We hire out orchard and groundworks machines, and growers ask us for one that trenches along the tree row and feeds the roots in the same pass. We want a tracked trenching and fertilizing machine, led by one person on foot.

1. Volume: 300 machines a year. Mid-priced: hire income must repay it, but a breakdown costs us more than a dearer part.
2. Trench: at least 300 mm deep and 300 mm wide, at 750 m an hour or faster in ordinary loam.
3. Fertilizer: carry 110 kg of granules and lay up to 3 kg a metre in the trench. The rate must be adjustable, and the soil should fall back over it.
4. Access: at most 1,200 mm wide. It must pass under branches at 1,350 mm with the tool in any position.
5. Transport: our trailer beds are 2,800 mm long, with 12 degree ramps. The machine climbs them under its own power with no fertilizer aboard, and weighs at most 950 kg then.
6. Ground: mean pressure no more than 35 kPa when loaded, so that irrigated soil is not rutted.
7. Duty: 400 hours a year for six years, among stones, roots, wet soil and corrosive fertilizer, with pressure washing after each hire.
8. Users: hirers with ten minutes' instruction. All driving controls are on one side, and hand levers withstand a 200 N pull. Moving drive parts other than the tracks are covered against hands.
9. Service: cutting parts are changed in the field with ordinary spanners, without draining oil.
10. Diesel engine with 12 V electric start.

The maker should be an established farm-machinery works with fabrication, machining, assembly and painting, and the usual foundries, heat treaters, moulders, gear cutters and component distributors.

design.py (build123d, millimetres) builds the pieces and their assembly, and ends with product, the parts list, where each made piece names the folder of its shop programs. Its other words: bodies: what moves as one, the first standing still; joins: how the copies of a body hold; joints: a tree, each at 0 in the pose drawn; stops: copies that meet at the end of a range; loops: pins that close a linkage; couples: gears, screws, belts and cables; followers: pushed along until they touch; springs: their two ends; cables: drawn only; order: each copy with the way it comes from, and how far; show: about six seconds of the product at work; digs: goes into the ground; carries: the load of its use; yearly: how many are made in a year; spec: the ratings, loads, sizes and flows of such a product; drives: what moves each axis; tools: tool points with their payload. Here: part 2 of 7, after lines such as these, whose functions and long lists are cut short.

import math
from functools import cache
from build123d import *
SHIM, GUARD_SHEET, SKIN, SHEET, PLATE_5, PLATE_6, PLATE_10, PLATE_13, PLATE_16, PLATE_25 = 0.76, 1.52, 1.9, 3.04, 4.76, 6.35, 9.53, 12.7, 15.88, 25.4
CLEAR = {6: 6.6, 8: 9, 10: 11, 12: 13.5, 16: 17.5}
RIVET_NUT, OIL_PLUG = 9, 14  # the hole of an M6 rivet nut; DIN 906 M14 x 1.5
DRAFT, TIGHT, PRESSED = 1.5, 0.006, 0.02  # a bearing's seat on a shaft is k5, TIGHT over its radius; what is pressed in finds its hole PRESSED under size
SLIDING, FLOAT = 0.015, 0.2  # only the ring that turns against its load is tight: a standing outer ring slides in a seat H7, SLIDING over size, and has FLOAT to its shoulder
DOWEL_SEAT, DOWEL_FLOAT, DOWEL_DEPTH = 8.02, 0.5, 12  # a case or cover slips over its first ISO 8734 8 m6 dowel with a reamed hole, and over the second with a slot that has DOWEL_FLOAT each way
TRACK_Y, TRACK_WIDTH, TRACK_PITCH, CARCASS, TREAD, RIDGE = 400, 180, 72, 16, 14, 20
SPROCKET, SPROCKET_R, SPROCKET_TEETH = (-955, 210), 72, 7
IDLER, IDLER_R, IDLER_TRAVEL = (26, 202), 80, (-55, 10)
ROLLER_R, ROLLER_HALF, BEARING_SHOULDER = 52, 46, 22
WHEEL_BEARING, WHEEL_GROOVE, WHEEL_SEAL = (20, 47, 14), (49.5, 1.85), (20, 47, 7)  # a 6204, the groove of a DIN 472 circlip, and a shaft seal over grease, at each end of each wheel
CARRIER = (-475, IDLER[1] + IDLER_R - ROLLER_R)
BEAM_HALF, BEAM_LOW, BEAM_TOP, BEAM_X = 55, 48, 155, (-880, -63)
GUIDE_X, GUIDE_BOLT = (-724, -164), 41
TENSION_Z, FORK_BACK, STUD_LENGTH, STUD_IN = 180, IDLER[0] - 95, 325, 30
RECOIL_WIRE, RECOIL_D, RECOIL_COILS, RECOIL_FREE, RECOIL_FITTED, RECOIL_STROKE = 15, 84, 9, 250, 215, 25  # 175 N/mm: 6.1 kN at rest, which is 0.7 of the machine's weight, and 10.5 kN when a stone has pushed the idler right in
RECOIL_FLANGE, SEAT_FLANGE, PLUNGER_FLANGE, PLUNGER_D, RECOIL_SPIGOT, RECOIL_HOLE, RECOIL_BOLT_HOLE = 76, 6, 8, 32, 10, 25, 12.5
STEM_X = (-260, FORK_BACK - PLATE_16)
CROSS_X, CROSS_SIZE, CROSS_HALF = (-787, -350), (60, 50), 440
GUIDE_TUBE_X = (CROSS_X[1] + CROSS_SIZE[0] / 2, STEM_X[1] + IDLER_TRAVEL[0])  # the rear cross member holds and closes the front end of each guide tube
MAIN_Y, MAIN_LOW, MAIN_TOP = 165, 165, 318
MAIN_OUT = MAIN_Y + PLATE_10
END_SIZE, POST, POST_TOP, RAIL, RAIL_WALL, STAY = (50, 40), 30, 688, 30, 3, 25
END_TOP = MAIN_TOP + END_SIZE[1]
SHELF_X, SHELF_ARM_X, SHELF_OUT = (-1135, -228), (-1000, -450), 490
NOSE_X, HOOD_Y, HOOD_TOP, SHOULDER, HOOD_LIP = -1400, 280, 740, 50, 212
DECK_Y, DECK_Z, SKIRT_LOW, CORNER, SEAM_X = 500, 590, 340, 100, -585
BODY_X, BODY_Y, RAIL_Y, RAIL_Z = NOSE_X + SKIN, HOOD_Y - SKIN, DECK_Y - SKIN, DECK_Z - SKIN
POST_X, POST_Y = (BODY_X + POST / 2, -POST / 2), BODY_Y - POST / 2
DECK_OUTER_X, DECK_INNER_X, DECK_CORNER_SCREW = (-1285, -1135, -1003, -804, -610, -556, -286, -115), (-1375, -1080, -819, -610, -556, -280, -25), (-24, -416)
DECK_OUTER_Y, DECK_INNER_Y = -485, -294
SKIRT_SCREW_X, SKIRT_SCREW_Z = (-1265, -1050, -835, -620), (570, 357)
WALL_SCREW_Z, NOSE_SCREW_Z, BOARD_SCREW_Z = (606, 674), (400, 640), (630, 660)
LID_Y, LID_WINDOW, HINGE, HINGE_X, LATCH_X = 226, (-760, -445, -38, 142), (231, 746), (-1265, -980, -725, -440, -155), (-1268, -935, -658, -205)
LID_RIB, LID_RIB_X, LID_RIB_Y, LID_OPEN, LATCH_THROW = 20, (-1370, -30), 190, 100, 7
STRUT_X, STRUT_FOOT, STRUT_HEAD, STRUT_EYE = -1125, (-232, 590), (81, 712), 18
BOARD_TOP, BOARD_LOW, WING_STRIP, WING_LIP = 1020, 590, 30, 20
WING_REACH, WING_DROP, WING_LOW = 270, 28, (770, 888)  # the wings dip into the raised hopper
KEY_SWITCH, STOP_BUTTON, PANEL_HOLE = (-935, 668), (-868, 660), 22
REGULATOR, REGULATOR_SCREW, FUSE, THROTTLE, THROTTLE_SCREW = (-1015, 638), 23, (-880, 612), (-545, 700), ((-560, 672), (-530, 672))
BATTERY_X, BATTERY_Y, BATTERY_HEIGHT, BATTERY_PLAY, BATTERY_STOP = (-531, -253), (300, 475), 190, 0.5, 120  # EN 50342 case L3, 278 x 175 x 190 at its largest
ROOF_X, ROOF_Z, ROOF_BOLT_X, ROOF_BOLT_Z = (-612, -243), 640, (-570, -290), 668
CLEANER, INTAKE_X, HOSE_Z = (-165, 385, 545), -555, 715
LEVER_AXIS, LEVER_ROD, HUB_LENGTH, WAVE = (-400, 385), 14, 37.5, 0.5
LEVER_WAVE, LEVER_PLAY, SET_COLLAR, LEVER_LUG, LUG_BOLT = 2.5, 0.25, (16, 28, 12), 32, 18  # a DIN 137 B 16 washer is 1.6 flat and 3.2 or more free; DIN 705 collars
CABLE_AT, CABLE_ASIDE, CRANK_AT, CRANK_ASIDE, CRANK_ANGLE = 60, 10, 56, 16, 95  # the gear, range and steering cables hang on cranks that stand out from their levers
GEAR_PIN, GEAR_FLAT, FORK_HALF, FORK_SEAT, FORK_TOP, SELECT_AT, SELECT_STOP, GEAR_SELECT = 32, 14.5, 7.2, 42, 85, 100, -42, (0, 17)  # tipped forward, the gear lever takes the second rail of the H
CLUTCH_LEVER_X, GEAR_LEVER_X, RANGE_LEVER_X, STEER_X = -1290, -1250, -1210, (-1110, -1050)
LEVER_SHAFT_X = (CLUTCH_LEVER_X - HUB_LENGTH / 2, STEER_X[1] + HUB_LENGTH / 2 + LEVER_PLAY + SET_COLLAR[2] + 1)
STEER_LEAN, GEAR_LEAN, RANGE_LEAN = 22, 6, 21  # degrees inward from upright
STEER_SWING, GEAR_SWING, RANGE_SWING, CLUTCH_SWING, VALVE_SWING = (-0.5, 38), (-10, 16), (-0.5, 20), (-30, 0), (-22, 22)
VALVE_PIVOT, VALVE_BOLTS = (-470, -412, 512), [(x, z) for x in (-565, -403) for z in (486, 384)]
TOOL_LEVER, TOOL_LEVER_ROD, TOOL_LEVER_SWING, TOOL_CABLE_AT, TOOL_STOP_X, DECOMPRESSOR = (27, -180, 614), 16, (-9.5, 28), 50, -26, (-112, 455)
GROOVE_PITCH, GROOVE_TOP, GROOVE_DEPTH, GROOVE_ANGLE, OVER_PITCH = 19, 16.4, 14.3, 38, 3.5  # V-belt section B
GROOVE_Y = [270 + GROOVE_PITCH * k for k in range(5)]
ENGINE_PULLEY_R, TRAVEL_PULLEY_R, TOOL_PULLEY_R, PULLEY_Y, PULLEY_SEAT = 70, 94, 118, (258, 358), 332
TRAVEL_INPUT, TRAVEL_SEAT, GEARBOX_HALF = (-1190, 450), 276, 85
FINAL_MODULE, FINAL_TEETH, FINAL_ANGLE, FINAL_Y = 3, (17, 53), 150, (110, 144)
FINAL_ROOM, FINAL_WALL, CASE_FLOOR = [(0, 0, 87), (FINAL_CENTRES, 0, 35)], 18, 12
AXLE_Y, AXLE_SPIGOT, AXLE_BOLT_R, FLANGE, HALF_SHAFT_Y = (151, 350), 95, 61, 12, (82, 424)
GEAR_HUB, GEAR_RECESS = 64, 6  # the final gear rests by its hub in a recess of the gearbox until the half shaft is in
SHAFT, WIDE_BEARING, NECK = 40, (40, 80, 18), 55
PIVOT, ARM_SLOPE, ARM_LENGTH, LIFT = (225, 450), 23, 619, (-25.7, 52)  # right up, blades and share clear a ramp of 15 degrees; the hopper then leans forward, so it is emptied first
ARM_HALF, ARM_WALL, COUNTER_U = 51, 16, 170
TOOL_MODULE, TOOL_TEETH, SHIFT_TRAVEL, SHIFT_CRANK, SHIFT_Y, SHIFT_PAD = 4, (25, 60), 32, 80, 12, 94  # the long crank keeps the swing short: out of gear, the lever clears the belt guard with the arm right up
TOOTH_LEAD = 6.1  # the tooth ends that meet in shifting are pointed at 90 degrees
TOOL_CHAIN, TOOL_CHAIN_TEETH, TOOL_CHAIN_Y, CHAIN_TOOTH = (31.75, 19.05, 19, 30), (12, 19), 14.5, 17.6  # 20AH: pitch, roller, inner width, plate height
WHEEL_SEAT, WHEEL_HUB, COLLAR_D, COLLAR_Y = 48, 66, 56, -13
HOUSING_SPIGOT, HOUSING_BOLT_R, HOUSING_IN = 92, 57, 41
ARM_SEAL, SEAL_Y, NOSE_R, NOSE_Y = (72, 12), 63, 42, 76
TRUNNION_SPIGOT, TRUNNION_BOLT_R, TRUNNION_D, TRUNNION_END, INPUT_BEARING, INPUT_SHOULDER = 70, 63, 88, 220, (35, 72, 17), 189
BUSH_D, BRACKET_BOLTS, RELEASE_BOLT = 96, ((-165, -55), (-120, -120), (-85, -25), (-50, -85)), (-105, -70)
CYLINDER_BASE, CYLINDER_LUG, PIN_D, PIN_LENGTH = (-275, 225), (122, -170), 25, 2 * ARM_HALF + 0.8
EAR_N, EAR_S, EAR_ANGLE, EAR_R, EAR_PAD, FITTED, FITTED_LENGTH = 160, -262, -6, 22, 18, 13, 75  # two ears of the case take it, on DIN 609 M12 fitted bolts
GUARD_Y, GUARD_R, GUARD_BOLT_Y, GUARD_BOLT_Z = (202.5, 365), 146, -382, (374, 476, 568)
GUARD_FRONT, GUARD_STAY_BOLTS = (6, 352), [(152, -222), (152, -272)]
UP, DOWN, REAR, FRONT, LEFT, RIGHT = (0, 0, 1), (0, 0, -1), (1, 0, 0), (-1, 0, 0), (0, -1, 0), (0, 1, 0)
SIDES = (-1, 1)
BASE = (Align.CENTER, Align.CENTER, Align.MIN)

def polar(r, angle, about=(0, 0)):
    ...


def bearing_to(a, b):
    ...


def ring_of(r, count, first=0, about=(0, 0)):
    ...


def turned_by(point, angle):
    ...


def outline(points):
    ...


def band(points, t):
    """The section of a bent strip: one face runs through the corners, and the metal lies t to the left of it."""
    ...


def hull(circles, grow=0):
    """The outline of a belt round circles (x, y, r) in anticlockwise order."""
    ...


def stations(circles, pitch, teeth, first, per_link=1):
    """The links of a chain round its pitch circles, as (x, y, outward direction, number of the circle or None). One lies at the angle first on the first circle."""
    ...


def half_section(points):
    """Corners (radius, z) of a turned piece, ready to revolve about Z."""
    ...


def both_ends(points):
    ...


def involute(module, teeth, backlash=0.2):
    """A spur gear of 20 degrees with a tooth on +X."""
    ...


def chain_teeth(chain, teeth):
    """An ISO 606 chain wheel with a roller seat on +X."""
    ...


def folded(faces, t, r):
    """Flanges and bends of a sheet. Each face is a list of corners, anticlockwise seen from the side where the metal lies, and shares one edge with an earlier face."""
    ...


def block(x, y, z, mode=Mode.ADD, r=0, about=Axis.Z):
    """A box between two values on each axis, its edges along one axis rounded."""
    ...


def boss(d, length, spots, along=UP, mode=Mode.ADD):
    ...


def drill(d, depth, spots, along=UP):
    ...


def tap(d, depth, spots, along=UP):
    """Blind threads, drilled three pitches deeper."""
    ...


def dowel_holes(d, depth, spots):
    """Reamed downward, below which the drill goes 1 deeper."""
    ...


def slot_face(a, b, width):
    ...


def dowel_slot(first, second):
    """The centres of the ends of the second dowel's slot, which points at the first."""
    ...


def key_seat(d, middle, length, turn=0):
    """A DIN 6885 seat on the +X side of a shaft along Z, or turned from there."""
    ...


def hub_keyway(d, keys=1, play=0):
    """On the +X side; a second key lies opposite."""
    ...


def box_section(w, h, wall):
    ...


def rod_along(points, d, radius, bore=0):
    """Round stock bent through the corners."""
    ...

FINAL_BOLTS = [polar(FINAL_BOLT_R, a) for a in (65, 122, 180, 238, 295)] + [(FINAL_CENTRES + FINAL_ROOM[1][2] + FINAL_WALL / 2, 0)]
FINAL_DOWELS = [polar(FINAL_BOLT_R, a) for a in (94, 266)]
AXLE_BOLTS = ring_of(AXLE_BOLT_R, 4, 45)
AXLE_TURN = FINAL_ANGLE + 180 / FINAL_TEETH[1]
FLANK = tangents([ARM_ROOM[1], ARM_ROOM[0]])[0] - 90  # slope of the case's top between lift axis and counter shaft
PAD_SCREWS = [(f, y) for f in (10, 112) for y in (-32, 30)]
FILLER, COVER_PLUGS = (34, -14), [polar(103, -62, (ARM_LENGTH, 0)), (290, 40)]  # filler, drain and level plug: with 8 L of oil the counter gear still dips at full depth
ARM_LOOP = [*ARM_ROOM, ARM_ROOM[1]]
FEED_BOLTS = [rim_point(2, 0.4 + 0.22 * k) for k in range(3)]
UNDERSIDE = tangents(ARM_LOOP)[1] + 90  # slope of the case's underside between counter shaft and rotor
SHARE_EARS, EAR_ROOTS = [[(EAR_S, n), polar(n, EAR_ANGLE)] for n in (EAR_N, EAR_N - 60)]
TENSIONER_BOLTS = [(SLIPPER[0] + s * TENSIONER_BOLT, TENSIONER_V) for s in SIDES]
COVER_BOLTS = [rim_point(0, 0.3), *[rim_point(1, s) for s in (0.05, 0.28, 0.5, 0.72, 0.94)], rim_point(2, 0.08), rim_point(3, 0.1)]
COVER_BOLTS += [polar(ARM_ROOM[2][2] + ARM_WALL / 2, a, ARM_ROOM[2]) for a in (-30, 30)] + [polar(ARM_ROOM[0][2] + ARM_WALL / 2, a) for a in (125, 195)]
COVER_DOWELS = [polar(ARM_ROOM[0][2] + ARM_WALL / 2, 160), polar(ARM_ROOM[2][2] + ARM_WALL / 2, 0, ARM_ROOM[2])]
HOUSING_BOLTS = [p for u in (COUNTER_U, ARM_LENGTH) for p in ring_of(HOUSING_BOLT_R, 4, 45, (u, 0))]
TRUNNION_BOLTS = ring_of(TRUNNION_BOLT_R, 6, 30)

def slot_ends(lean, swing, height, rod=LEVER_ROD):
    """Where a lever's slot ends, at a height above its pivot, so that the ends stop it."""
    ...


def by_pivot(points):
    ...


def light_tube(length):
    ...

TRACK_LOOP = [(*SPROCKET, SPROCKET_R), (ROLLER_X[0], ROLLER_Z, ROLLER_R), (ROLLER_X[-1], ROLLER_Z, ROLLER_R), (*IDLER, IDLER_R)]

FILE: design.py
@cache
def make_track():
    cords = [(x, z, r + CARCASS / 2) for x, z, r in TRACK_LOOP]
    links = stations(cords, TRACK_PITCH, (SPROCKET_TEETH, 0, 0, 0), AXLE_TURN, 2)
    first = next(k for k, link in enumerate(links) if abs(((link[2] - AXLE_TURN) * SPROCKET_TEETH / 360 + 0.5) % 1 - 0.5) < 0.01)
    windows, cores = links[first % 2::2], links[1 - first % 2::2]
    with BuildPart() as track:
        extrude(hull(TRACK_LOOP, CARCASS), TRACK_WIDTH / 2, both=True)
        extrude(hull(TRACK_LOOP), TRACK_WIDTH / 2, both=True, mode=Mode.SUBTRACT)
        for z in (13, -22):
            extrude(Plane.XY.offset(z) * (hull(TRACK_LOOP, 2) - hull(TRACK_LOOP, -RIDGE)), 9)
        top, blocks = CARCASS / 2 + TREAD, []
        for s in SIDES:  # the two rows of tread blocks are staggered
            foot = Wire.make_polygon([(2, s * 5 + w, s * z) for w, z in ((-22, 15), (22, 15), (19, 88), (-19, 88))])
            crown = Wire.make_polygon([(top, s * 5 + w, s * z) for w, z in ((-16, 19), (16, 19), (11, 78), (-11, 78))])
            lug = Solid.make_loft([foot, crown], True)
            blocks += [lug.moved(Location((x, y, 0), way)) for x, y, way, _ in cores if y > TREAD + CARCASS + 8 or abs(way % 360 - 270) < 0.1]
            blocks += [lug.moved(Location((x, y + 2, 0), way)) for x, y, way, _ in cores if y <= TREAD + CARCASS + 8 and abs(way % 360 - 270) >= 0.1]
        add(blocks)
        window = Solid.make_box(28, 38, 24, Plane((-14, -19, -12)))
        add([window.moved(Location((x, y, 0), way)) for x, y, way, _ in windows], mode=Mode.SUBTRACT)
    return track.part


WHEEL_CORE, ROLLER_WAIST = 41, [(ROLLER_R, 28), (29, 22, 4)]


def wheel_bore():
    """The seat of bearing and seal with the circlip's groove between them, from the middle outward."""
    seat, (d, width), face = (WHEEL_BEARING[1] - PRESSED) / 2, WHEEL_GROOVE, BEARING_SHOULDER + WHEEL_BEARING[2]
    groove = [(seat, face), (d / 2, face), (d / 2, face + width), (seat, face + width)]
    return [(WHEEL_CORE / 2, BEARING_SHOULDER), (seat, BEARING_SHOULDER), *groove, (seat, ROLLER_HALF - 1), (seat + 1, ROLLER_HALF)]


@cache
def make_roller():
    with BuildPart() as roller:
        rim = [(ROLLER_R - 2, ROLLER_HALF), (ROLLER_R, ROLLER_HALF - 2), *ROLLER_WAIST]
        revolve(half_section(both_ends(wheel_bore() + rim)), Axis.Z)
    return roller.part


@cache
def make_idler():
    with BuildPart() as idler:
        rim = [(30, ROLLER_HALF), (31, ROLLER_HALF - 1), (31, 15), (35, 11), (IDLER_R - 2, 11), (IDLER_R, 9)]
        revolve(half_section(both_ends(wheel_bore() + rim)), Axis.Z)
    return idler.part


@cache
def make_wheel_axle():  # it stands still, so its seats are h6
    half, shoulder = BEAM_HALF - PLATE_5 - 0.14, BEARING_SHOULDER - FLOAT / 2
    with BuildPart() as axle:
        revolve(half_section(both_ends([(0, half), (9.3, half), (10, half - 0.7), (10, shoulder), (13, shoulder)])), Axis.Z)
        for s in SIDES:
            tap(12, 24, [(0, 0, s * half)], (0, 0, -s))
    return axle.part


def u_section(half, depth):
    """A U of 5 mm plate with its back on the first axis."""
    return band([(-half, depth), (-half, 0, 10), (half, 0, 10), (half, depth)], PLATE_5)


@cache
def make_track_guide():
    with BuildPart() as guide:
        extrude(Plane.YZ * u_section(BEAM_HALF - PLATE_5 - 0.14, 46), GUIDE_BOLT + 16, both=True)
        drill(CLEAR[8], 120, [(s * GUIDE_BOLT, -60, 31) for s in SIDES], RIGHT)
    return guide.part


@cache
def make_carrier_bracket():
    height = CARRIER[1] - BEAM_TOP
    with BuildPart() as bracket:
        extrude(Plane.YZ * u_section(BEAM_HALF, height + 25), 32, both=True)
        extrude(Plane.XZ * outline([(-32, -1), (32, -1), (32, 26), (18, height + 20, 15), (-18, height + 20, 15), (-32, 26)]), 60, both=True, mode=Mode.INTERSECT)
        drill(CLEAR[12], 120, [(0, -60, height)], RIGHT)
    return bracket.part


@cache
def make_idler_fork():
    reach, rise = IDLER[0] - FORK_BACK, IDLER[1] - TENSION_Z
    with BuildPart() as fork:
        extrude(u_section(BEAM_HALF, reach + 30), 50, both=True)
        side = [(-1, -22), (reach - 30, -22, 20), (reach + 22, rise - 20, 15), (reach + 22, rise + 22, 20), (reach - 25, rise + 22, 20), (26, 28), (-1, 28)]
        extrude(Plane.YZ * outline(side), 60, both=True, mode=Mode.INTERSECT)
        drill(CLEAR[12], 120, [(-60, reach, rise)], REAR)
    return fork.part


@cache
def make_fork_head():  # it carries the track's pull from the fork's cheeks to the stem
    with BuildPart() as head:
        block((-45, 45), (-21, 23), (0, PLATE_16), r=2)
    return head.part


@cache
def make_fork_stem():  # it slides greased in the guide tube, three times its width deep
    with BuildPart() as stem:
        block((-20, 20), (-20, 20), (0, STEM_X[1] - STEM_X[0]), r=2)
        tap(16, STUD_IN + 3, [(0, 0, 0)])
    return stem.part


@cache
def make_guide_tube():
    with BuildPart() as tube:
        extrude(box_section(50, 50, 4.5), GUIDE_TUBE_X[1] - GUIDE_TUBE_X[0])
    return tube.part


SPRING_SEAT_X, SEAT_NOSE, SPRING_BORE = CROSS_X[0] + CROSS_SIZE[0] / 2, 4, RECOIL_D - 2 * RECOIL_WIRE
PLUNGER_X = SPRING_SEAT_X + SEAT_FLANGE + RECOIL_FITTED + PLUNGER_FLANGE
PLUNGER_LENGTH, PLUNGER_BORE = PLUNGER_FLANGE + RECOIL_FITTED - RECOIL_SPIGOT - RECOIL_STROKE, (16.5, 88)


@cache
def make_recoil_spring():
    return make_ring(SPRING_BORE, RECOIL_D, RECOIL_FITTED)


@cache
def make_spring_seat():  # its nose sits in the front cross member, and bears the head of the bolt that holds the spring's preload
    nose, spigot, top = RECOIL_HOLE / 2 - 0.1, SPRING_BORE / 2 - 0.5, SEAT_FLANGE + RECOIL_SPIGOT
    with BuildPart() as seat:
        outside = [(nose - 0.5, -SEAT_NOSE), (nose, 0.5 - SEAT_NOSE), (nose, 0), (RECOIL_FLANGE / 2, 0), (RECOIL_FLANGE / 2, SEAT_FLANGE), (spigot, SEAT_FLANGE), (spigot, top - 1), (spigot - 1, top)]
        revolve(half_section([(0, -SEAT_NOSE), *outside, (0, top)]), Axis.Z)
        Hole(RECOIL_BOLT_HOLE / 2)
    return seat.part


@cache
def make_recoil_plunger():  # the tension nut bears on its flange, the stud runs in its bore, and its end stops the recoil before the coils close
    (bore, depth), spigot, guide, step = PLUNGER_BORE, SPRING_BORE / 2 - 0.5, PLUNGER_D / 2, PLUNGER_FLANGE + RECOIL_SPIGOT
    with BuildPart() as plunger:
        outside = [(RECOIL_FLANGE / 2 - 1, 0), (RECOIL_FLANGE / 2, 1), (RECOIL_FLANGE / 2, PLUNGER_FLANGE), (spigot, PLUNGER_FLANGE), (spigot, step - 1), (guide, step + 9), (guide, PLUNGER_LENGTH - 2), (guide - 2, PLUNGER_LENGTH)]
        revolve(half_section([(0, depth + bore / 2 / math.tan(math.radians(70))), (bore / 2, depth), (bore / 2, 0), *outside, (0, PLUNGER_LENGTH)]), Axis.Z)
        tap(12, 28, [(0, 0, PLUNGER_LENGTH)], DOWN)
    return plunger.part


SPROCKET_HUB = (AXLE_Y[1] - 8 - TRACK_Y, HALF_SHAFT_Y[1] + 1 - TRACK_Y)


def sprocket_teeth():
    step, corners = 360 / SPROCKET_TEETH, []
    crown, foot = SPROCKET_R / math.cos(math.radians(9)), SPROCKET_R / math.cos(math.radians(step / 2 - 21))  # the track's cores bed on the arcs between the teeth
    for k in range(SPROCKET_TEETH):
        corners += [(*polar(r, k * step + a), 3) for r, a in ((foot, -12), (86, -5), (86, 5), (foot, 12))]
        corners.append((*polar(crown, (k + 0.5) * step), SPROCKET_R))
    return outline(corners)


@cache
def make_sprocket():
    low, high = SPROCKET_HUB
    with BuildPart() as sprocket:
        extrude(sprocket_teeth(), 10, taper=2)
        extrude(sprocket_teeth(), 10, dir=DOWN, taper=2)
        revolve(half_section([(0, low), (NECK / 2 - 1, low), (NECK / 2, low + 2), (NECK / 2, low + 14), (31, low + 14), (33, -14), (37, -10), (37, 10), (33, 14), (32.5, high), (0, high)]), Axis.Z)
        drill(SHAFT, high - low, [(0, 0, low)])
        hub_keyway(SHAFT, 2)
    return sprocket.part


# ---------------------------------------------------------------- final drives


def gear_case(room, wall, depth, stock=0, lug=None, ears=()):
    """An open iron case with draft, its floor on z = 0; stock is left on its floor, its rim and the pads of its ears for machining."""
    lean = math.tan(math.radians(DRAFT))
    with BuildPart() as case:
        extrude(Plane.XY.offset(-stock) * hull(room, wall + (depth + stock) * lean), depth + 2 * stock, taper=DRAFT)
        if lug:
            extrude(Plane.XY.offset(-stock) * hull(lug, stock * lean), PLATE_10 + stock, taper=DRAFT)
        for spot, root in ears:
            extrude(Plane.XY.offset(-stock) * hull([(*spot, EAR_R), (*root, 2 * EAR_R - 6)], stock * lean), EAR_TOP - 3 + stock, taper=DRAFT)
            add(Solid.make_cone(EAR_PAD, EAR_PAD - (3 + stock) * lean, 3 + stock, Plane((*spot, EAR_TOP - 3))))
        extrude(Plane.XY.offset(depth + stock) * hull(room, stock * lean), depth + stock - CASE_FLOOR, dir=DOWN, taper=DRAFT, mode=Mode.SUBTRACT)
        fillet([edge for edge in case.edges() if abs(edge.center().Z - CASE_FLOOR) < 0.01], 4)
    return case.part


FINAL_DEPTH = MAIN_Y - GUARD_SHEET - GEARBOX_HALF


@cache
def make_final_drive_case():
    with BuildPart() as case:
        add(gear_case(FINAL_ROOM, FINAL_WALL, FINAL_DEPTH))
        drill(AXLE_SPIGOT, CASE_FLOOR, [(0, 0)])
        drill(10, CASE_FLOOR, AXLE_BOLTS)
        drill(CLEAR[10], FINAL_DEPTH, FINAL_BOLTS)
        dowel_holes(DOWEL_SEAT, DOWEL_DEPTH, [(*p, FINAL_DEPTH) for p in FINAL_DOWELS])
        extrude(Plane.XY.offset(FINAL_DEPTH) * slot_face(*dowel_slot(*FINAL_DOWELS), DOWEL_SEAT), -DOWEL_DEPTH, mode=Mode.SUBTRACT)  # its flanks hold the gears' centre distance
    return case.part


@cache
def make_drive_shim():  # it fills the room that the transaxle needs to go in; where welding has moved the plates, a thinner or thicker one is taken
    with BuildPart() as shim:
        extrude(hull(FINAL_ROOM, FINAL_WALL), GUARD_SHEET)
        drill(AXLE_SPIGOT + 1, GUARD_SHEET, [(0, 0)])
        drill(CLEAR[10], GUARD_SHEET, FINAL_BOLTS + AXLE_BOLTS)
    return shim.part


@cache
def make_axle_housing():
    inner, outer, r = AXLE_Y[0] - MAIN_OUT, AXLE_Y[1] - MAIN_OUT, AXLE_SPIGOT / 2
    seat, width = (WIDE_BEARING[1] + SLIDING) / 2, WIDE_BEARING[2] + FLOAT
    with BuildPart() as housing:
        outside = [(r - 1, inner), (r - 0.03, inner + 1), (r - 0.03, 0), (73, 0), (73, FLANGE), (r + 3, FLANGE), (r, FLANGE + 3), (r, outer - 1), (r - 1, outer)]
        inside = [(seat + 1, outer), (seat, outer - 1), (seat, outer - 8 - width), (36, outer - 8 - width), (36, inner + width), (seat, inner + width), (seat, inner + 1), (seat + 1, inner)]
        revolve(half_section(outside + inside), Axis.Z)
        drill(CLEAR[10], FLANGE, AXLE_BOLTS)
    return housing.part


FINAL_KEY_Y, FINAL_KEY, SPROCKET_KEY_Y, HUB_KEY = 120, 56, 385, 70


@cache
def make_half_shaft():  # gear and sprocket have two keys each, which bear 54 and 41 MPa in work, and 89 and 68 when the track slips
    (start, end), r = HALF_SHAFT_Y, SHAFT / 2 + TIGHT
    inner, outer = AXLE_Y[0] + WIDE_BEARING[2], AXLE_Y[1] - 8 - WIDE_BEARING[2]
    with BuildPart() as shaft:
        nose = [(16, start), (SHAFT / 2 - SLIDING, start + 8), (SHAFT / 2 - SLIDING, AXLE_Y[0] - 2)]  # it finds the final gear, and slides into it
        groove = [(18.75, AXLE_Y[0] - 2), (18.75, AXLE_Y[0]), (r, AXLE_Y[0])]
        revolve(half_section([(0, start), *nose, *groove, (r, inner), (24, inner), (24, outer), (r, outer), (r, end - 1), (r - 1, end), (0, end)]), Axis.Z)
        tap(12, 28, [(0, 0, end)], DOWN)
        for turn in (0, 180):
            key_seat(SHAFT, FINAL_KEY_Y, FINAL_KEY, turn)
            key_seat(SHAFT, SPROCKET_KEY_Y, HUB_KEY, turn)
    return shaft.part


def gear_blank(module, teeth, bore, face, hub, hub_d, keys=1):
    """A keyed spur gear: face and hub are each from and to along its axis."""
    with BuildPart() as gear:
        extrude(Plane.XY.offset(face[0]) * involute(module, teeth), face[1] - face[0])
        boss(hub_d, hub[1] - hub[0], [(0, 0, hub[0])])
        add(lead_in_bore(bore, *hub), mode=Mode.SUBTRACT)
        hub_keyway(bore, keys)
    return gear.part


def lead_in_bore(d, low, high):
    r = d / 2
    return Solid.revolve(half_section([(0, low), (r + 0.7, low), (r, low + 0.7), (r, high - 0.7), (r + 0.7, high), (0, high)]), 360, Axis.Z)


@cache
def make_final_gear():
    return gear_blank(FINAL_MODULE, FINAL_TEETH[1], SHAFT, FINAL_Y, (GEARBOX_HALF - GEAR_RECESS + 0.5, AXLE_Y[0] - 2.3), GEAR_HUB, keys=2)


@cache
def make_final_pinion():
    face = (FINAL_Y[0] - 2, FINAL_Y[1] + 2)
    return gear_blank(FINAL_MODULE, FINAL_TEETH[0], 25, face, face, 36)


def v_grooves(pitch_r, middles):
    """The rim of a B-section pulley, rising along its axis."""
    top, foot = pitch_r + OVER_PITCH, GROOVE_TOP / 2 - GROOVE_DEPTH * math.tan(math.radians(GROOVE_ANGLE / 2))
    return [p for z in middles for p in ((top, z - GROOVE_TOP / 2), (top - GROOVE_DEPTH, z - foot), (top - GROOVE_DEPTH, z + foot), (top, z + GROOVE_TOP / 2))]


@cache
def make_engine_pulley():
    (low, high), top, r = PULLEY_Y, ENGINE_PULLEY_R + OVER_PITCH, SHAFT / 2
    with BuildPart() as pulley:
        rim = [(top - 1, low), (top, low + 1), *v_grooves(ENGINE_PULLEY_R, GROOVE_Y), (top, high - 1), (top - 1, high)]
        revolve(half_section([(r, low + 1), (r + 1, low), *rim, (46, high), (45, high - 1), (45, PULLEY_SEAT), (r, PULLEY_SEAT)]), Axis.Z)
        hub_keyway(SHAFT)
    return pulley.part


@cache
def make_end_washer():
    with BuildPart() as washer:
        Cylinder(26, PLATE_6, align=BASE)
        Hole(CLEAR[12] / 2)
    return washer.part


# ---------------------------------------------------------------- hood, deck and guards


def hood_section():
    return band([(HOOD_Y, DECK_Z), (HOOD_Y, HOOD_TOP, SHOULDER), (HOOD_LIP, HOOD_TOP)], SKIN)


@cache
def make_left_hood_side():
    with BuildPart() as side:
        extrude(Plane.YZ.offset(BODY_X) * hood_section(), -BODY_X)
        mirror(about=Plane.XZ, mode=Mode.REPLACE)
        wall = lambda points: [(x, -HOOD_Y, z) for x, z in points]
        screws = [(x, z) for x in POST_X for z in WALL_SCREW_Z] + [(REGULATOR[0], REGULATOR[1] + s * REGULATOR_SCREW) for s in SIDES] + [FUSE, *THROTTLE_SCREW]
        drill(CLEAR[6], SKIN, wall(screws), RIGHT)
        drill(PANEL_HOLE + 0.4, SKIN, wall([KEY_SWITCH, STOP_BUTTON]), RIGHT)  # 22 mm panel switches
        drill(12, SKIN, wall([(THROTTLE[0], DECK_Z + 30)]), RIGHT)
    return side.part


@cache
def make_right_hood_side():
    with BuildPart() as side:
        extrude(Plane.YZ.offset(BODY_X) * hood_section(), -BODY_X)
        block((BODY_X + 60, ROOF_X[1]), (HOOD_Y - 5, HOOD_Y + 5), (DECK_Z - 20, ROOF_Z + 8), Mode.SUBTRACT, 6, Axis.Y)
        screws = [(x, z) for x in POST_X for z in WALL_SCREW_Z] + [(x, ROOF_BOLT_Z) for x in ROOF_BOLT_X]
        drill(CLEAR[6], SKIN, [(x, HOOD_Y, z) for x, z in screws], LEFT)
    return side.part


@cache
def make_nose_panel():
    with BuildPart() as nose:
        extrude(outline([(-HOOD_Y, END_TOP - 30, 5), (HOOD_Y, END_TOP - 30, 5), (HOOD_Y, HOOD_TOP, SHOULDER), (-HOOD_Y, HOOD_TOP, SHOULDER)]), SKIN)
        for z in range(450, 690, 30):
            for s in SIDES:
                extrude(slot_face((s * 25, z), (s * 200, z), 10), SKIN, mode=Mode.SUBTRACT)
        drill(CLEAR[6], SKIN, [(s * POST_Y, z) for s in SIDES for z in NOSE_SCREW_Z])
    return nose.part


@cache
def make_lid():
    with BuildPart() as lid:
        block((NOSE_X + 4, -4), (-LID_Y, LID_Y), (0, SKIN), r=6)
        for x in range(LID_WINDOW[0] + 8, LID_WINDOW[1], 16):  # slots of 10 keep hands from the flywheel
            for y in (LID_WINDOW[2] + 5, LID_WINDOW[3] - 80):
                extrude(slot_face((x, y), (x, y + 75), 10), SKIN, mode=Mode.SUBTRACT)
    return lid.part


@cache
def make_lid_rib():
    return light_tube(LID_RIB_X[1] - LID_RIB_X[0])


@cache
def make_lid_cross_rib():
    return light_tube(2 * LID_RIB_Y - LID_RIB)


@cache
def make_strut_foot():
    y, z = STRUT_FOOT
    with BuildPart() as lug:
        extrude(outline([(-BODY_Y, RAIL_Z - 20), (y + 13, z - 13, 11), (y + 13, z + 13, 11), (y - 14, z + 13, 10), (-BODY_Y, RAIL_Z)]), PLATE_6)
        drill(8.2, PLATE_6, [STRUT_FOOT])
    return lug.part


@cache
def make_strut_head():
    y, z = STRUT_HEAD
    with BuildPart() as lug:
        extrude(outline([(y - 13, z - 13, 11), (y + 13, z - 13, 11), (y + 24, HOOD_TOP), (y - 24, HOOD_TOP)]), PLATE_6)
        drill(8.2, PLATE_6, [STRUT_HEAD])
    return lug.part


def deck_screws():
    return [(x, DECK_OUTER_Y) for x in DECK_OUTER_X] + [(x, DECK_INNER_Y) for x in DECK_INNER_X] + [DECK_CORNER_SCREW]


def lever_slot(x, half, y, ends):
    block((x - half, x + half), (y + ends[0], y + ends[1]), (0, SKIN), Mode.SUBTRACT, 2)


@cache
def make_front_deck():
    height = DECK_Z - LEVER_AXIS[1]
    with BuildPart() as deck:
        extrude(outline([(NOSE_X, -DECK_Y, CORNER), (SEAM_X - 0.5, -DECK_Y), (SEAM_X - 0.5, -HOOD_Y - 0.4), (NOSE_X, -HOOD_Y - 0.4)]), SKIN)
        for x in STEER_X:
            lever_slot(x, 9, LEVER_AXIS[0], slot_ends(STEER_LEAN, STEER_SWING, height))
        lever_slot(RANGE_LEVER_X, 9, LEVER_AXIS[0], slot_ends(RANGE_LEAN, RANGE_SWING, height))
        outer, inner = slot_ends(GEAR_LEAN, GEAR_SWING, height)
        ahead = lambda y: slot_ends(0, GEAR_SELECT, math.hypot(height, y) - GEAR_PIN)[0]  # the window's front edge stops the lever in the second rail
        window = [(22, outer, 2), (22, inner, 2), (ahead(inner), inner, 2), (ahead(neutral := height * math.tan(math.radians(GEAR_LEAN))), neutral), (ahead(outer), outer, 2)]
        extrude(Pos(GEAR_LEVER_X, LEVER_AXIS[0]) * outline(window), SKIN, mode=Mode.SUBTRACT)
        drill(CLEAR[6], SKIN, [p for p in deck_screws() if p[0] < SEAM_X])
    return deck.part


@cache
def make_gear_gate():
    with BuildPart() as gate:
        extrude(Plane.YZ * band([(62, 0), (62, 16, 2 * SKIN), (-62, 16, 2 * SKIN), (-62, 0)], SKIN), 22, both=True)
        extrude(Plane.XY.offset(16) * slot_face((0, -40), (0, 40), 12), -SKIN, mode=Mode.SUBTRACT)
    return gate.part


@cache
def make_rear_deck():
    with BuildPart() as deck:
        extrude(outline([(SEAM_X + 0.5, -DECK_Y), (0, -DECK_Y, CORNER), (0, -HOOD_Y - 0.4), (SEAM_X + 0.5, -HOOD_Y - 0.4)]), SKIN)
        lever_slot(VALVE_PIVOT[0], 9, VALVE_PIVOT[1], slot_ends(0, VALVE_SWING, DECK_Z - VALVE_PIVOT[2]))
        drill(CLEAR[6], SKIN, [p for p in deck_screws() if p[0] > SEAM_X])
    return deck.part


@cache
def make_front_skirt():
    with BuildPart() as skirt:
        extrude(band([(NOSE_X, -HOOD_Y - 0.4), (NOSE_X, -DECK_Y, CORNER), (SEAM_X - 0.5, -DECK_Y)], SKIN), RAIL_Z - SKIRT_LOW)
        drill(CLEAR[6], SKIN, [(x, -DECK_Y, z - SKIRT_LOW) for x in SKIRT_SCREW_X for z in SKIRT_SCREW_Z], RIGHT)
        ends = slot_ends(0, CLUTCH_SWING, DECK_Y + LEVER_AXIS[0])
        block((CLUTCH_LEVER_X - 8.5, CLUTCH_LEVER_X + 8.5), (-DECK_Y - 1, -RAIL_Y + 1), [LEVER_AXIS[1] - SKIRT_LOW + e for e in ends], Mode.SUBTRACT, 2, Axis.Y)
    return skirt.part


@cache
def make_rear_skirt():
    with BuildPart() as skirt:
        extrude(band([(SEAM_X + 0.5, -DECK_Y), (0, -DECK_Y, CORNER), (0, -GUARD_Y[1] + 2)], SKIN), RAIL_Z - SKIRT_LOW)
        drill(CLEAR[8], SKIN, [(x, -DECK_Y, z - SKIRT_LOW) for x, z in VALVE_BOLTS + [DECOMPRESSOR]], RIGHT)
        drill(CLEAR[8], SKIN, [(0, GUARD_BOLT_Y, z - SKIRT_LOW) for z in GUARD_BOLT_Z], FRONT)
    return skirt.part


@cache
def make_headboard():
    y, low, apron, (wire, _) = HOOD_Y, TOOL_LEVER[2] + 20, (-150, HOOD_Y - 8), TOOL_CABLE
    root, tip = [(x, BOARD_TOP - WING_DROP * x / WING_REACH) for x in (WING_STRIP + 6, WING_REACH)]
    wing = [(0, BOARD_TOP), (0, WING_LOW[0]), (WING_REACH, WING_LOW[1]), tip, root]
    lip = [(*root, 0), (*tip, 0), (*tip, WING_LIP), (*root, WING_LIP)]
    edge = [(-y, WING_LOW[0]), (-y, BOARD_TOP), (y, BOARD_TOP), (y, WING_LOW[0]), (y, low), (apron[1], low), (apron[1], BOARD_LOW), (apron[0], BOARD_LOW), (apron[0], TOOL_LEVER_SEAT + 2)]
    edge += [(wire + 10, TOOL_LEVER_SEAT + 2), (wire + 10, low), (wire - 10, low), (wire - 10, TOOL_LEVER_SEAT + 2), (6 - y, TOOL_LEVER_SEAT + 2), (6 - y, low), (-y, low)]
    with BuildPart() as board:
        faces = [[(SHEET + x, s * y, z) for x, z in wing[::-s]] for s in SIDES]
        faces += [[(SHEET + x, s * (y + out), z) for x, z, out in lip[::-s]] for s in SIDES]
        faces.append([(SHEET, apron[0], BOARD_LOW), (SHEET, apron[1], BOARD_LOW), (48, apron[1], BOARD_LOW - 44), (48, apron[0], BOARD_LOW - 44)])
        add(folded([[(SHEET, *corner) for corner in edge], *faces], SHEET, SHEET))
        drill(CLEAR[6], SHEET, [(0, s * POST_Y, z) for s in SIDES for z in BOARD_SCREW_Z], REAR)
    return board.part


@cache
def make_wing_strip():
    rise = (WING_LOW[1] - WING_LOW[0]) / WING_REACH
    with BuildPart() as strip:
        extrude(outline([(0, WING_LOW[0] + 3), (WING_STRIP, WING_LOW[0] + 3 + rise * WING_STRIP), (WING_STRIP, BOARD_TOP - 12), (0, BOARD_TOP - 9)]), SHEET)
    return strip.part


def guard_path(ease=20):
    """Round the tool pulley, from the top of the skirt to the belt floor."""
    (x, z), r = PIVOT, GUARD_R
    return [(GUARD_FRONT[0], z + r), (x + r, z + r, r), (x + r, z - r, r), (128, z - r, ease), (25, GUARD_FRONT[1], ease), GUARD_FRONT]


@cache
def make_belt_guard():
    y, flange, (front, low) = -GUARD_Y[1], GUARD_BOLT_Y - 14, GUARD_FRONT
    with BuildPart() as guard:
        extrude(Plane.XZ.offset(-y) * outline(guard_path()), -GUARD_SHEET)
        extrude(Plane.XY.offset(low) * band([(0, flange), (0, y + GUARD_SHEET, 2 * GUARD_SHEET), (front, y + GUARD_SHEET)], -GUARD_SHEET), RAIL_Z - 2 - low)
        drill(CLEAR[8], GUARD_SHEET, [(0, GUARD_BOLT_Y, z) for z in GUARD_BOLT_Z], REAR)
    return guard.part


@cache
def make_belt_guard_rim():
    with BuildPart() as rim:
        *path, (x, z, _), _ = guard_path()  # it ends over the belt floor's tongue, clear of the jockey
        extrude(band([*path, (x, z)], -GUARD_SHEET), GUARD_Y[1] - GUARD_SHEET - GUARD_Y[0])
        drill(CLEAR[8], GUARD_SHEET, [(x, PIVOT[1] - GUARD_R, -y - GUARD_Y[0]) for x, y in GUARD_STAY_BOLTS], RIGHT)
    return rim.part


@cache
def make_belt_guard_back():  # it closes the guard toward the arm
    with BuildPart() as back:
        extrude(outline(guard_path()), GUARD_SHEET)
        drill(TRUNNION_D + 4, GUARD_SHEET, [PIVOT])
        drill(CLEAR[12], GUARD_SHEET, by_pivot(BRACKET_BOLTS))
        drill(CLEAR[8], GUARD_SHEET, by_pivot([RELEASE_BOLT]))
    return back.part


@cache
def make_battery_roof():
    with BuildPart() as roof:
        section = band([(HOOD_Y, ROOF_BOLT_Z + 14), (HOOD_Y, ROOF_Z, 2 * SKIN), (SHELF_OUT - 8, ROOF_Z, SKIN), (SHELF_OUT - 8, ROOF_Z - 30)], SKIN)
        extrude(Plane.YZ.offset(ROOF_X[0]) * section, ROOF_X[1] - ROOF_X[0])
        drill(CLEAR[6], SKIN, [(x, HOOD_Y, ROOF_BOLT_Z) for x in ROOF_BOLT_X], RIGHT)
        drill(CLEAR[8], SKIN, [(INTAKE_X, CLEANER[1], ROOF_Z)])
    return roof.part


def strap_path():
    x, a, b, top = sum(BATTERY_X) / 2, BATTERY_Y[0] - 4.5, BATTERY_Y[1] + 4.5, BATTERY_HEIGHT + 4
    return [(x, a, -18), (x, a, top), (x, b, top), (x, b, -18)]


@cache
def make_battery_strap():
    with BuildPart() as strap:
        add(rod_along(strap_path(), 8, 12))
    return strap.part


# ---------------------------------------------------------------- controls

LEVER_HUB_R, LEVER_FOOT = 20, 12  # a lever starts this far from its hub's axis


def lever_path(straight, top=0, kink=0):
    corner = (0, 0, straight)
    return [(0, 0, LEVER_FOOT), corner] + ([(0, -top * math.sin(math.radians(kink)), straight + top * math.cos(math.radians(kink)))] if top else [])


STEER_PATH, GEAR_PATH, RANGE_PATH, CLUTCH_PATH = lever_path(242, 130, 34), lever_path(352), lever_path(238, 58, 16), lever_path(145)


def lever_rod(path):
    with BuildPart() as lever:
        add(rod_along(path, LEVER_ROD, 24))
    return lever.part


@cache
def make_steering_lever():
    return lever_rod(STEER_PATH)


@cache
def make_gear_lever():
    foot = GEAR_PIN - 10
    with BuildPart() as lever:
        boss(LEVER_ROD, GEAR_PATH[-1][2] - foot, [(0, 0, foot)])
        drill(6.2, 20, [(0, -10, GEAR_PIN)], RIGHT)
        drill(4, 20, [(0, -10, SELECT_AT)], RIGHT)
    return lever.part


@cache
def make_gear_fork():  # one on each side of the gear lever
    nose = SELECT_STOP - PLATE_6 - 2
    with BuildPart() as fork:
        extrude(outline([(-16, GEAR_FLAT), (16, GEAR_FLAT), (16, FORK_SEAT), (FORK_HALF, FORK_SEAT), (FORK_HALF, FORK_TOP), (nose, FORK_TOP), (nose, FORK_TOP - 14), (-16, FORK_SEAT, 20)]), PLATE_6)
        drill(CLEAR[6], PLATE_6, [(0, GEAR_PIN)])
    return fork.part


@cache
def make_gear_fork_bridge():  # the lever rests against it
    half = FORK_HALF + PLATE_6
    with BuildPart() as bridge:
        block((-half, half), (FORK_SEAT, FORK_TOP), (0, PLATE_6))
    return bridge.part


@cache
def make_select_cable_stop():
    half = FORK_HALF + PLATE_6
    with BuildPart() as stop:
        extrude(outline([(-half, FORK_TOP), (CABLE_ASIDE + 12, FORK_TOP), (CABLE_ASIDE + 12, SELECT_AT + 12, 8), (-half, SELECT_AT + 12, 8)]), PLATE_6)
        drill(CLEAR[8], PLATE_6, [(CABLE_ASIDE, SELECT_AT)])
    return stop.part


@cache
def make_range_lever():
    return lever_rod(RANGE_PATH)


@cache
def make_travel_clutch_lever():
    with BuildPart() as lever:
        add(lever_rod(CLUTCH_PATH))
        drill(4, 20, [(-10, 0, CABLE_AT)], REAR)  # for the pin of the cable's rod end, on the lever's neutral axis
    return lever.part


@cache
def make_lever_crank():
    with BuildPart() as crank:
        extrude(hull([(0, 0, 15), (CRANK_AT, 0, 9)]), PLATE_5)
        drill(2 * LEVER_HUB_R, PLATE_5, [(0, 0)])
        drill(5, PLATE_5, [(CRANK_AT, 0)])
    return crank.part


def hub_blank():
    half = HUB_LENGTH / 2
    revolve(half_section(both_ends([(8.05, half - 0.5), (8.55, half), (LEVER_HUB_R - 1, half), (LEVER_HUB_R, half - 1)])), Axis.Z)


@cache
def make_lever_hub():
    with BuildPart() as hub:
        hub_blank()
        drill(LEVER_ROD, 10, [(LEVER_FOOT, 0, 0)], REAR)
    return hub.part


@cache
def make_gear_hub():
    with BuildPart() as hub:
        hub_blank()
        block((GEAR_FLAT, 20), (-20, 20), (-20, 20), Mode.SUBTRACT)
    return hub.part


@cache
def make_lever_spacer():
    half = (STEER_X[1] - STEER_X[0] - HUB_LENGTH) / 2 - LEVER_PLAY
    with BuildPart() as spacer:
        revolve(half_section(both_ends([(8.25, half), (14, half)])), Axis.Z)
    return spacer.part


LEVER_SHAFT_HALF = (LEVER_SHAFT_X[1] - LEVER_SHAFT_X[0]) / 2 + PLATE_6 + 2


@cache
def make_lever_shaft():
    with BuildPart() as shaft:
        revolve(half_section(both_ends([(0, LEVER_SHAFT_HALF), (6.5, LEVER_SHAFT_HALF), (8, LEVER_SHAFT_HALF - 2)])), Axis.Z)
    return shaft.part

TOOL_LEVER_REACH, TOOL_LEVER_SEAT = (-16, 270), TOOL_LEVER[2] - TOOL_LEVER_ROD / 2 - WAVE
TOOL_LEVER_STOP = polar(TOOL_LEVER_ROD / 2 + 5.05, TOOL_LEVER_SWING[1], polar(45, TOOL_LEVER_SWING[1] - 90, TOOL_LEVER))
TOOL_CABLE = (TOOL_LEVER[1] - TOOL_CABLE_AT, TOOL_LEVER[2] + 11)


@cache
def make_tool_clutch_lever():
    with BuildPart() as lever:
        boss(TOOL_LEVER_ROD, TOOL_LEVER_REACH[1] - TOOL_LEVER_REACH[0], [(0, 0, TOOL_LEVER_REACH[0])])
        drill(8.2, 20, [(-10, 0, 0)], REAR)
        drill(4, 20, [(-10, 0, TOOL_CABLE_AT)], REAR)
    return lever.part


@cache
def make_tool_lever_bracket():  # welded to the left rear post
    (x, y, _), post = TOOL_LEVER, POST - BODY_Y
    with BuildPart() as bracket:
        extrude(outline([(-POST, post), (20, post, 10), (x + 47, y - 48, 10), (x + 47, y - 20, 10), (x + 17, y + 17, 10), (x - 17, y + 17, 10), (-POST, y - 30, 5)]), PLATE_6)
        drill(8.2, PLATE_6, [(x, y)])
        drill(10 - PRESSED, PLATE_6, [TOOL_LEVER_STOP])
    return bracket.part


@cache
def make_tool_cable_stop():
    (y, z), post = TOOL_CABLE, POST - BODY_Y
    with BuildPart() as stop:
        extrude(outline([(post, TOOL_LEVER_SEAT), (y + 14, TOOL_LEVER_SEAT), (y + 14, z + 13, 8), (post, z + 13)]), PLATE_6)
        drill(CLEAR[8], PLATE_6, [TOOL_CABLE])
    return stop.part


DECOMPRESSOR_PATH = [(0, -85, 0), (0, -535, 0), (-14, -535, 84)]


@cache
def make_decompression_rod():
    with BuildPart() as rod:
        add(rod_along(DECOMPRESSOR_PATH, 8, 12))
    return rod.part


# ---------------------------------------------------------------- tool arm

CASE_DEPTH, PIVOT_R = 2 * ARM_HALF - PLATE_10, 62
LUG_LOOP = [(70, 50, 60), (COUNTER_U, 60, 80), (CYLINDER_LUG[0], -CYLINDER_LUG[1], 30)]
EAR_TOP = ARM_HALF - PLATE_16 / 2
EARS = [[polar(math.hypot(*p), bearing_to((0, 0), p) - UNDERSIDE, (ARM_LENGTH, 0)) for p in ear] for ear in zip(SHARE_EARS, EAR_ROOTS)]  # each one's bolt and root


def on_flank(f, y, n=SHIFT_PAD):
    """A point of the arm case's top, in the case's own coordinates."""
    u, v = turned_by((f, n), FLANK)
    return u, -v, y + ARM_HALF


def case_side(points, z=0):
    """The case and its cover are drawn as seen from the right, where v points down."""
    return [(u, -v, z) for u, v in points]


@cache
def make_arm_case():
    inward = Vector(on_flank(0, 0, 0)) - Vector(on_flank(0, 0, 1))
    with BuildPart() as case:
        add(gear_case(ARM_LOOP, ARM_WALL, CASE_DEPTH, lug=LUG_LOOP, ears=EARS))
        add(Solid.make_box(240, 10, 120, Plane(on_flank(-40, -60), x_dir=Vector(on_flank(1, 0)) - Vector(on_flank(0, 0)), z_dir=UP)).moved(Location(inward * -10)), mode=Mode.SUBTRACT)
        drill(TRUNNION_SPIGOT, CASE_FLOOR, [(0, 0)])
        drill(HOUSING_SPIGOT, CASE_FLOOR, [(COUNTER_U, 0), (ARM_LENGTH, 0)])
        drill(PIN_D, CASE_FLOOR, case_side([CYLINDER_LUG]))
        drill(8, CASE_FLOOR, HOUSING_BOLTS + case_side(TENSIONER_BOLTS))
        drill(10, CASE_FLOOR, TRUNNION_BOLTS)
        tap(8, 19, case_side(COVER_BOLTS + FEED_BOLTS, CASE_DEPTH), DOWN)
        tap(8, 19, case_side(FEED_BOLTS))
        drill(FITTED, EAR_TOP, [spot for spot, _ in EARS])
        dowel_holes(8 - PRESSED, 11, case_side(COVER_DOWELS, CASE_DEPTH))
        drill(6, 20, [on_flank(*p) for p in PAD_SCREWS], inward)
        drill(24, 20, [on_flank(*SPINDLE), on_flank(*FILLER)], inward)
    return case.part


@cache
def make_arm_cover():
    with BuildPart() as cover:
        extrude(hull(ARM_LOOP, ARM_WALL - 1), PLATE_10)
        extrude(hull(LUG_LOOP), PLATE_10)
        drill(TRUNNION_SPIGOT, PLATE_10, [(0, 0)])
        drill(HOUSING_SPIGOT, PLATE_10, [(COUNTER_U, 0), (ARM_LENGTH, 0)])
        drill(PIN_D, PLATE_10, case_side([CYLINDER_LUG]))
        drill(8, PLATE_10, HOUSING_BOLTS)
        drill(DOWEL_SEAT, PLATE_10, case_side(COVER_DOWELS[:1]))
        extrude(slot_face(*dowel_slot(*case_side(COVER_DOWELS)), DOWEL_SEAT), PLATE_10, mode=Mode.SUBTRACT)
        drill(10, PLATE_10, TRUNNION_BOLTS)
        drill(CLEAR[8], PLATE_10, case_side(COVER_BOLTS + FEED_BOLTS))
        drill(OIL_PLUG, PLATE_10, case_side(COVER_PLUGS))
    return cover.part


@cache
def make_bearing_housing():
    inner, seat, r = HOUSING_IN - ARM_HALF, (WIDE_BEARING[1] + SLIDING) / 2, HOUSING_SPIGOT / 2 - 0.03
    lip, seal, step, nose = inner + WIDE_BEARING[2] + FLOAT, ARM_SEAL[0] / 2, SEAL_Y - ARM_HALF, NOSE_Y - ARM_HALF
    with BuildPart() as housing:
        outside = [(r - 1, inner), (r, inner + 1), (r, 0), (67, 0), (67, FLANGE - 1), (66, FLANGE), (NOSE_R, FLANGE), (NOSE_R, nose - 1), (NOSE_R - 1, nose)]
        revolve(half_section([*outside, (seal + 1, nose), (seal, nose - 1), (seal, step), (34, step), (34, lip), (seat, lip), (seat, inner + 1), (seat + 1, inner)]), Axis.Z)
        drill(CLEAR[8], FLANGE, ring_of(HOUSING_BOLT_R, 4, 45))
    return housing.part


@cache
def make_trunnion():
    r, journal, seat = TRUNNION_SPIGOT / 2 - 0.03, TRUNNION_D / 2 - 0.12, (INPUT_BEARING[1] + SLIDING) / 2
    shoulder, end, bearing = MAIN_OUT - 3.6 - ARM_HALF, TRUNNION_END - ARM_HALF, INPUT_SHOULDER - ARM_HALF - 2 * FLOAT
    with BuildPart() as trunnion:
        outside = [(r - 1, -12.5), (r, -11.5), (r, 0), (75, 0), (75, FLANGE), (52, FLANGE), (49, FLANGE + 3), (49, shoulder), (journal, shoulder), (journal, end - 1.5), (journal - 1.5, end)]
        revolve(half_section([*outside, (seat + 1, end), (seat, end - 1), (seat, bearing), (28, bearing), (28, -12.5)]), Axis.Z)
        drill(CLEAR[10], FLANGE, TRUNNION_BOLTS)
    return trunnion.part


@cache
def make_pivot_bracket():
    with BuildPart() as bracket:
        extrude(hull([(0, 0, PIVOT_R), (*BRACKET_BOLTS[0], 20), (*BRACKET_BOLTS[1], 20), (*BRACKET_BOLTS[3], 20)]), PLATE_25)
        drill(BUSH_D, PLATE_25, [(0, 0)])
        drill(CLEAR[12], PLATE_25, BRACKET_BOLTS)
        drill(8, PLATE_25, [RELEASE_BOLT])
        drill(6, PIVOT_R, [(0, 0, PLATE_25 / 2)], RIGHT)  # for the grease nipple
    return bracket.part


@cache
def make_pivot_rib():  # on the right bracket, between its bolts
    root, toe = BUSH_D / 2 + 10, 170
    with BuildPart() as rib:
        extrude(outline([(root, 0), (toe, 0), (toe, 5), (root + 14, 22), (root, 22)]), PLATE_6)
    return rib.part


@cache
def make_pivot_bush():
    r, bore = BUSH_D / 2 + 0.045, TRUNNION_D / 2
    with BuildPart() as bush:
        revolve(half_section([(bore, -2), (bore + 1, -3), (53, -3), (53, 0), (r, 0), (r, PLATE_25 - 1), (r - 1, PLATE_25), (bore, PLATE_25)]), Axis.Z)
        drill(5, BUSH_D, [(0, 0, PLATE_25 / 2)], REAR)
    return bush.part


@cache
def make_cylinder_pin():
    r, length = PIN_D / 2 - 0.04, PIN_LENGTH
    with BuildPart() as pin:
        revolve(half_section([(0, -5), (16, -5), (17, -4), (17, 0), (r, 0), (r, length - 1), (r - 1, length), (0, length)]), Axis.Z)
        tap(12, 23, [(0, 0, length)], DOWN)
    return pin.part


INPUT_KEY_Y, PINION_Y = -295, -38


@cache
def make_input_shaft():
    r, start, clip = INPUT_BEARING[0] / 2 + TIGHT, 1 - PULLEY_SEAT, INPUT_SHOULDER + INPUT_BEARING[2]
    with BuildPart() as shaft:
        slide = [(r, -INPUT_SHOULDER), (20.97, -INPUT_SHOULDER), (20.97, INPUT_SHOULDER), (r, INPUT_SHOULDER)]
        groove = [(r, clip), (16.5, clip), (16.5, clip + 1.6), (r, clip + 1.6)]
        revolve(half_section([(0, start), (r - 1, start), (r, start + 1), *slide, *groove, (r, clip + 4), (r - 1, clip + 5), (0, clip + 5)]), Axis.Z)
        tap(12, 28, [(0, 0, start)])
        key_seat(INPUT_BEARING[0], INPUT_KEY_Y, 50)
        key_seat(42, 0, 70)
    return shaft.part


def lead_radii(teeth):
    """Between these the teeth are pointed."""
    return TOOL_MODULE * (teeth / 2 - 1.25) + 3, TOOL_MODULE * (teeth / 2 + 2)


def point_teeth(teeth, z, way):
    """A V groove along each tooth gap of the face at z; way is the side to which that face looks."""
    (inner, outer), deep = lead_radii(teeth), TOOTH_LEAD + 0.5
    with BuildPart(mode=Mode.PRIVATE) as groove:
        extrude(Plane.YZ.offset(inner) * outline([(-deep, z + way * 0.5), (0, z - way * TOOTH_LEAD), (deep, z + way * 0.5)]), outer - inner)
        revolve(Pos(inner, 0, 0) * Rot(0, 0, 90) * half_section([(0, z + way * 0.5), (0, z - way * TOOTH_LEAD), (deep, z + way * 0.5)]), Axis((inner, 0, 0), UP), 180)
    for first in range(3):
        add([groove.part.moved(Rot(0, 0, 360 * (k + 0.5) / teeth)) for k in range(first, teeth, 3)], mode=Mode.SUBTRACT)


@cache
def make_sliding_pinion():
    with BuildPart() as pinion:
        extrude(involute(TOOL_MODULE, TOOL_TEETH[0]), 28)
        revolve(half_section([(0, 28), (27, 28), (27, 40), (37, 40), (37, 44), (0, 44)]), Axis.Z)
        add(lead_in_bore(42, 0, 44), mode=Mode.SUBTRACT)
        hub_keyway(42, play=0.1)
        point_teeth(TOOL_TEETH[0], 0, -1)
    return pinion.part


COUNTER_FACE, HUB_LIMIT, COUNTER_HOLES = (-36, -10), HOUSING_IN - FLOAT / 2, ring_of(75, 4, 45)


@cache
def make_counter_gear():
    with BuildPart() as gear:
        add(gear_blank(TOOL_MODULE, TOOL_TEETH[1], WHEEL_SEAT, COUNTER_FACE, (-HUB_LIMIT, 0), WHEEL_HUB, keys=2))
        point_teeth(TOOL_TEETH[1], COUNTER_FACE[1], 1)
        drill(CLEAR[8], COUNTER_FACE[1] - COUNTER_FACE[0], [(*p, COUNTER_FACE[0]) for p in COUNTER_HOLES])  # for clamping it, and for a puller
    return gear.part


def chain_wheel(teeth, start):
    with BuildPart() as wheel:
        extrude(Plane.XY.offset(TOOL_CHAIN_Y) * chain_teeth(TOOL_CHAIN, teeth), CHAIN_TOOTH / 2, both=True)
        boss(WHEEL_HUB, HUB_LIMIT - start, [(0, 0, start)])
        add(lead_in_bore(WHEEL_SEAT, start, HUB_LIMIT), mode=Mode.SUBTRACT)
        hub_keyway(WHEEL_SEAT, 2)
    return wheel.part


@cache
def make_chain_pinion():
    return chain_wheel(TOOL_CHAIN_TEETH[0], 0)


@cache
def make_chain_wheel():
    return chain_wheel(TOOL_CHAIN_TEETH[1], COLLAR_Y)


CHAIN_KEY_Y, FEED_KEY_Y, HUB_KEY_Y, FEED_HUB_Y = (COLLAR_Y + HOUSING_IN) / 2, 197, 105, (184, 210)


def wheel_seat(way):
    """The end of a seat for wheels, against which a bearing is pressed."""
    r = WHEEL_SEAT / 2 + TIGHT
    return [(r, way * (HOUSING_IN - 0.7)), (r - 0.7, way * HOUSING_IN), (SHAFT / 2 + TIGHT, way * HOUSING_IN)][::way]
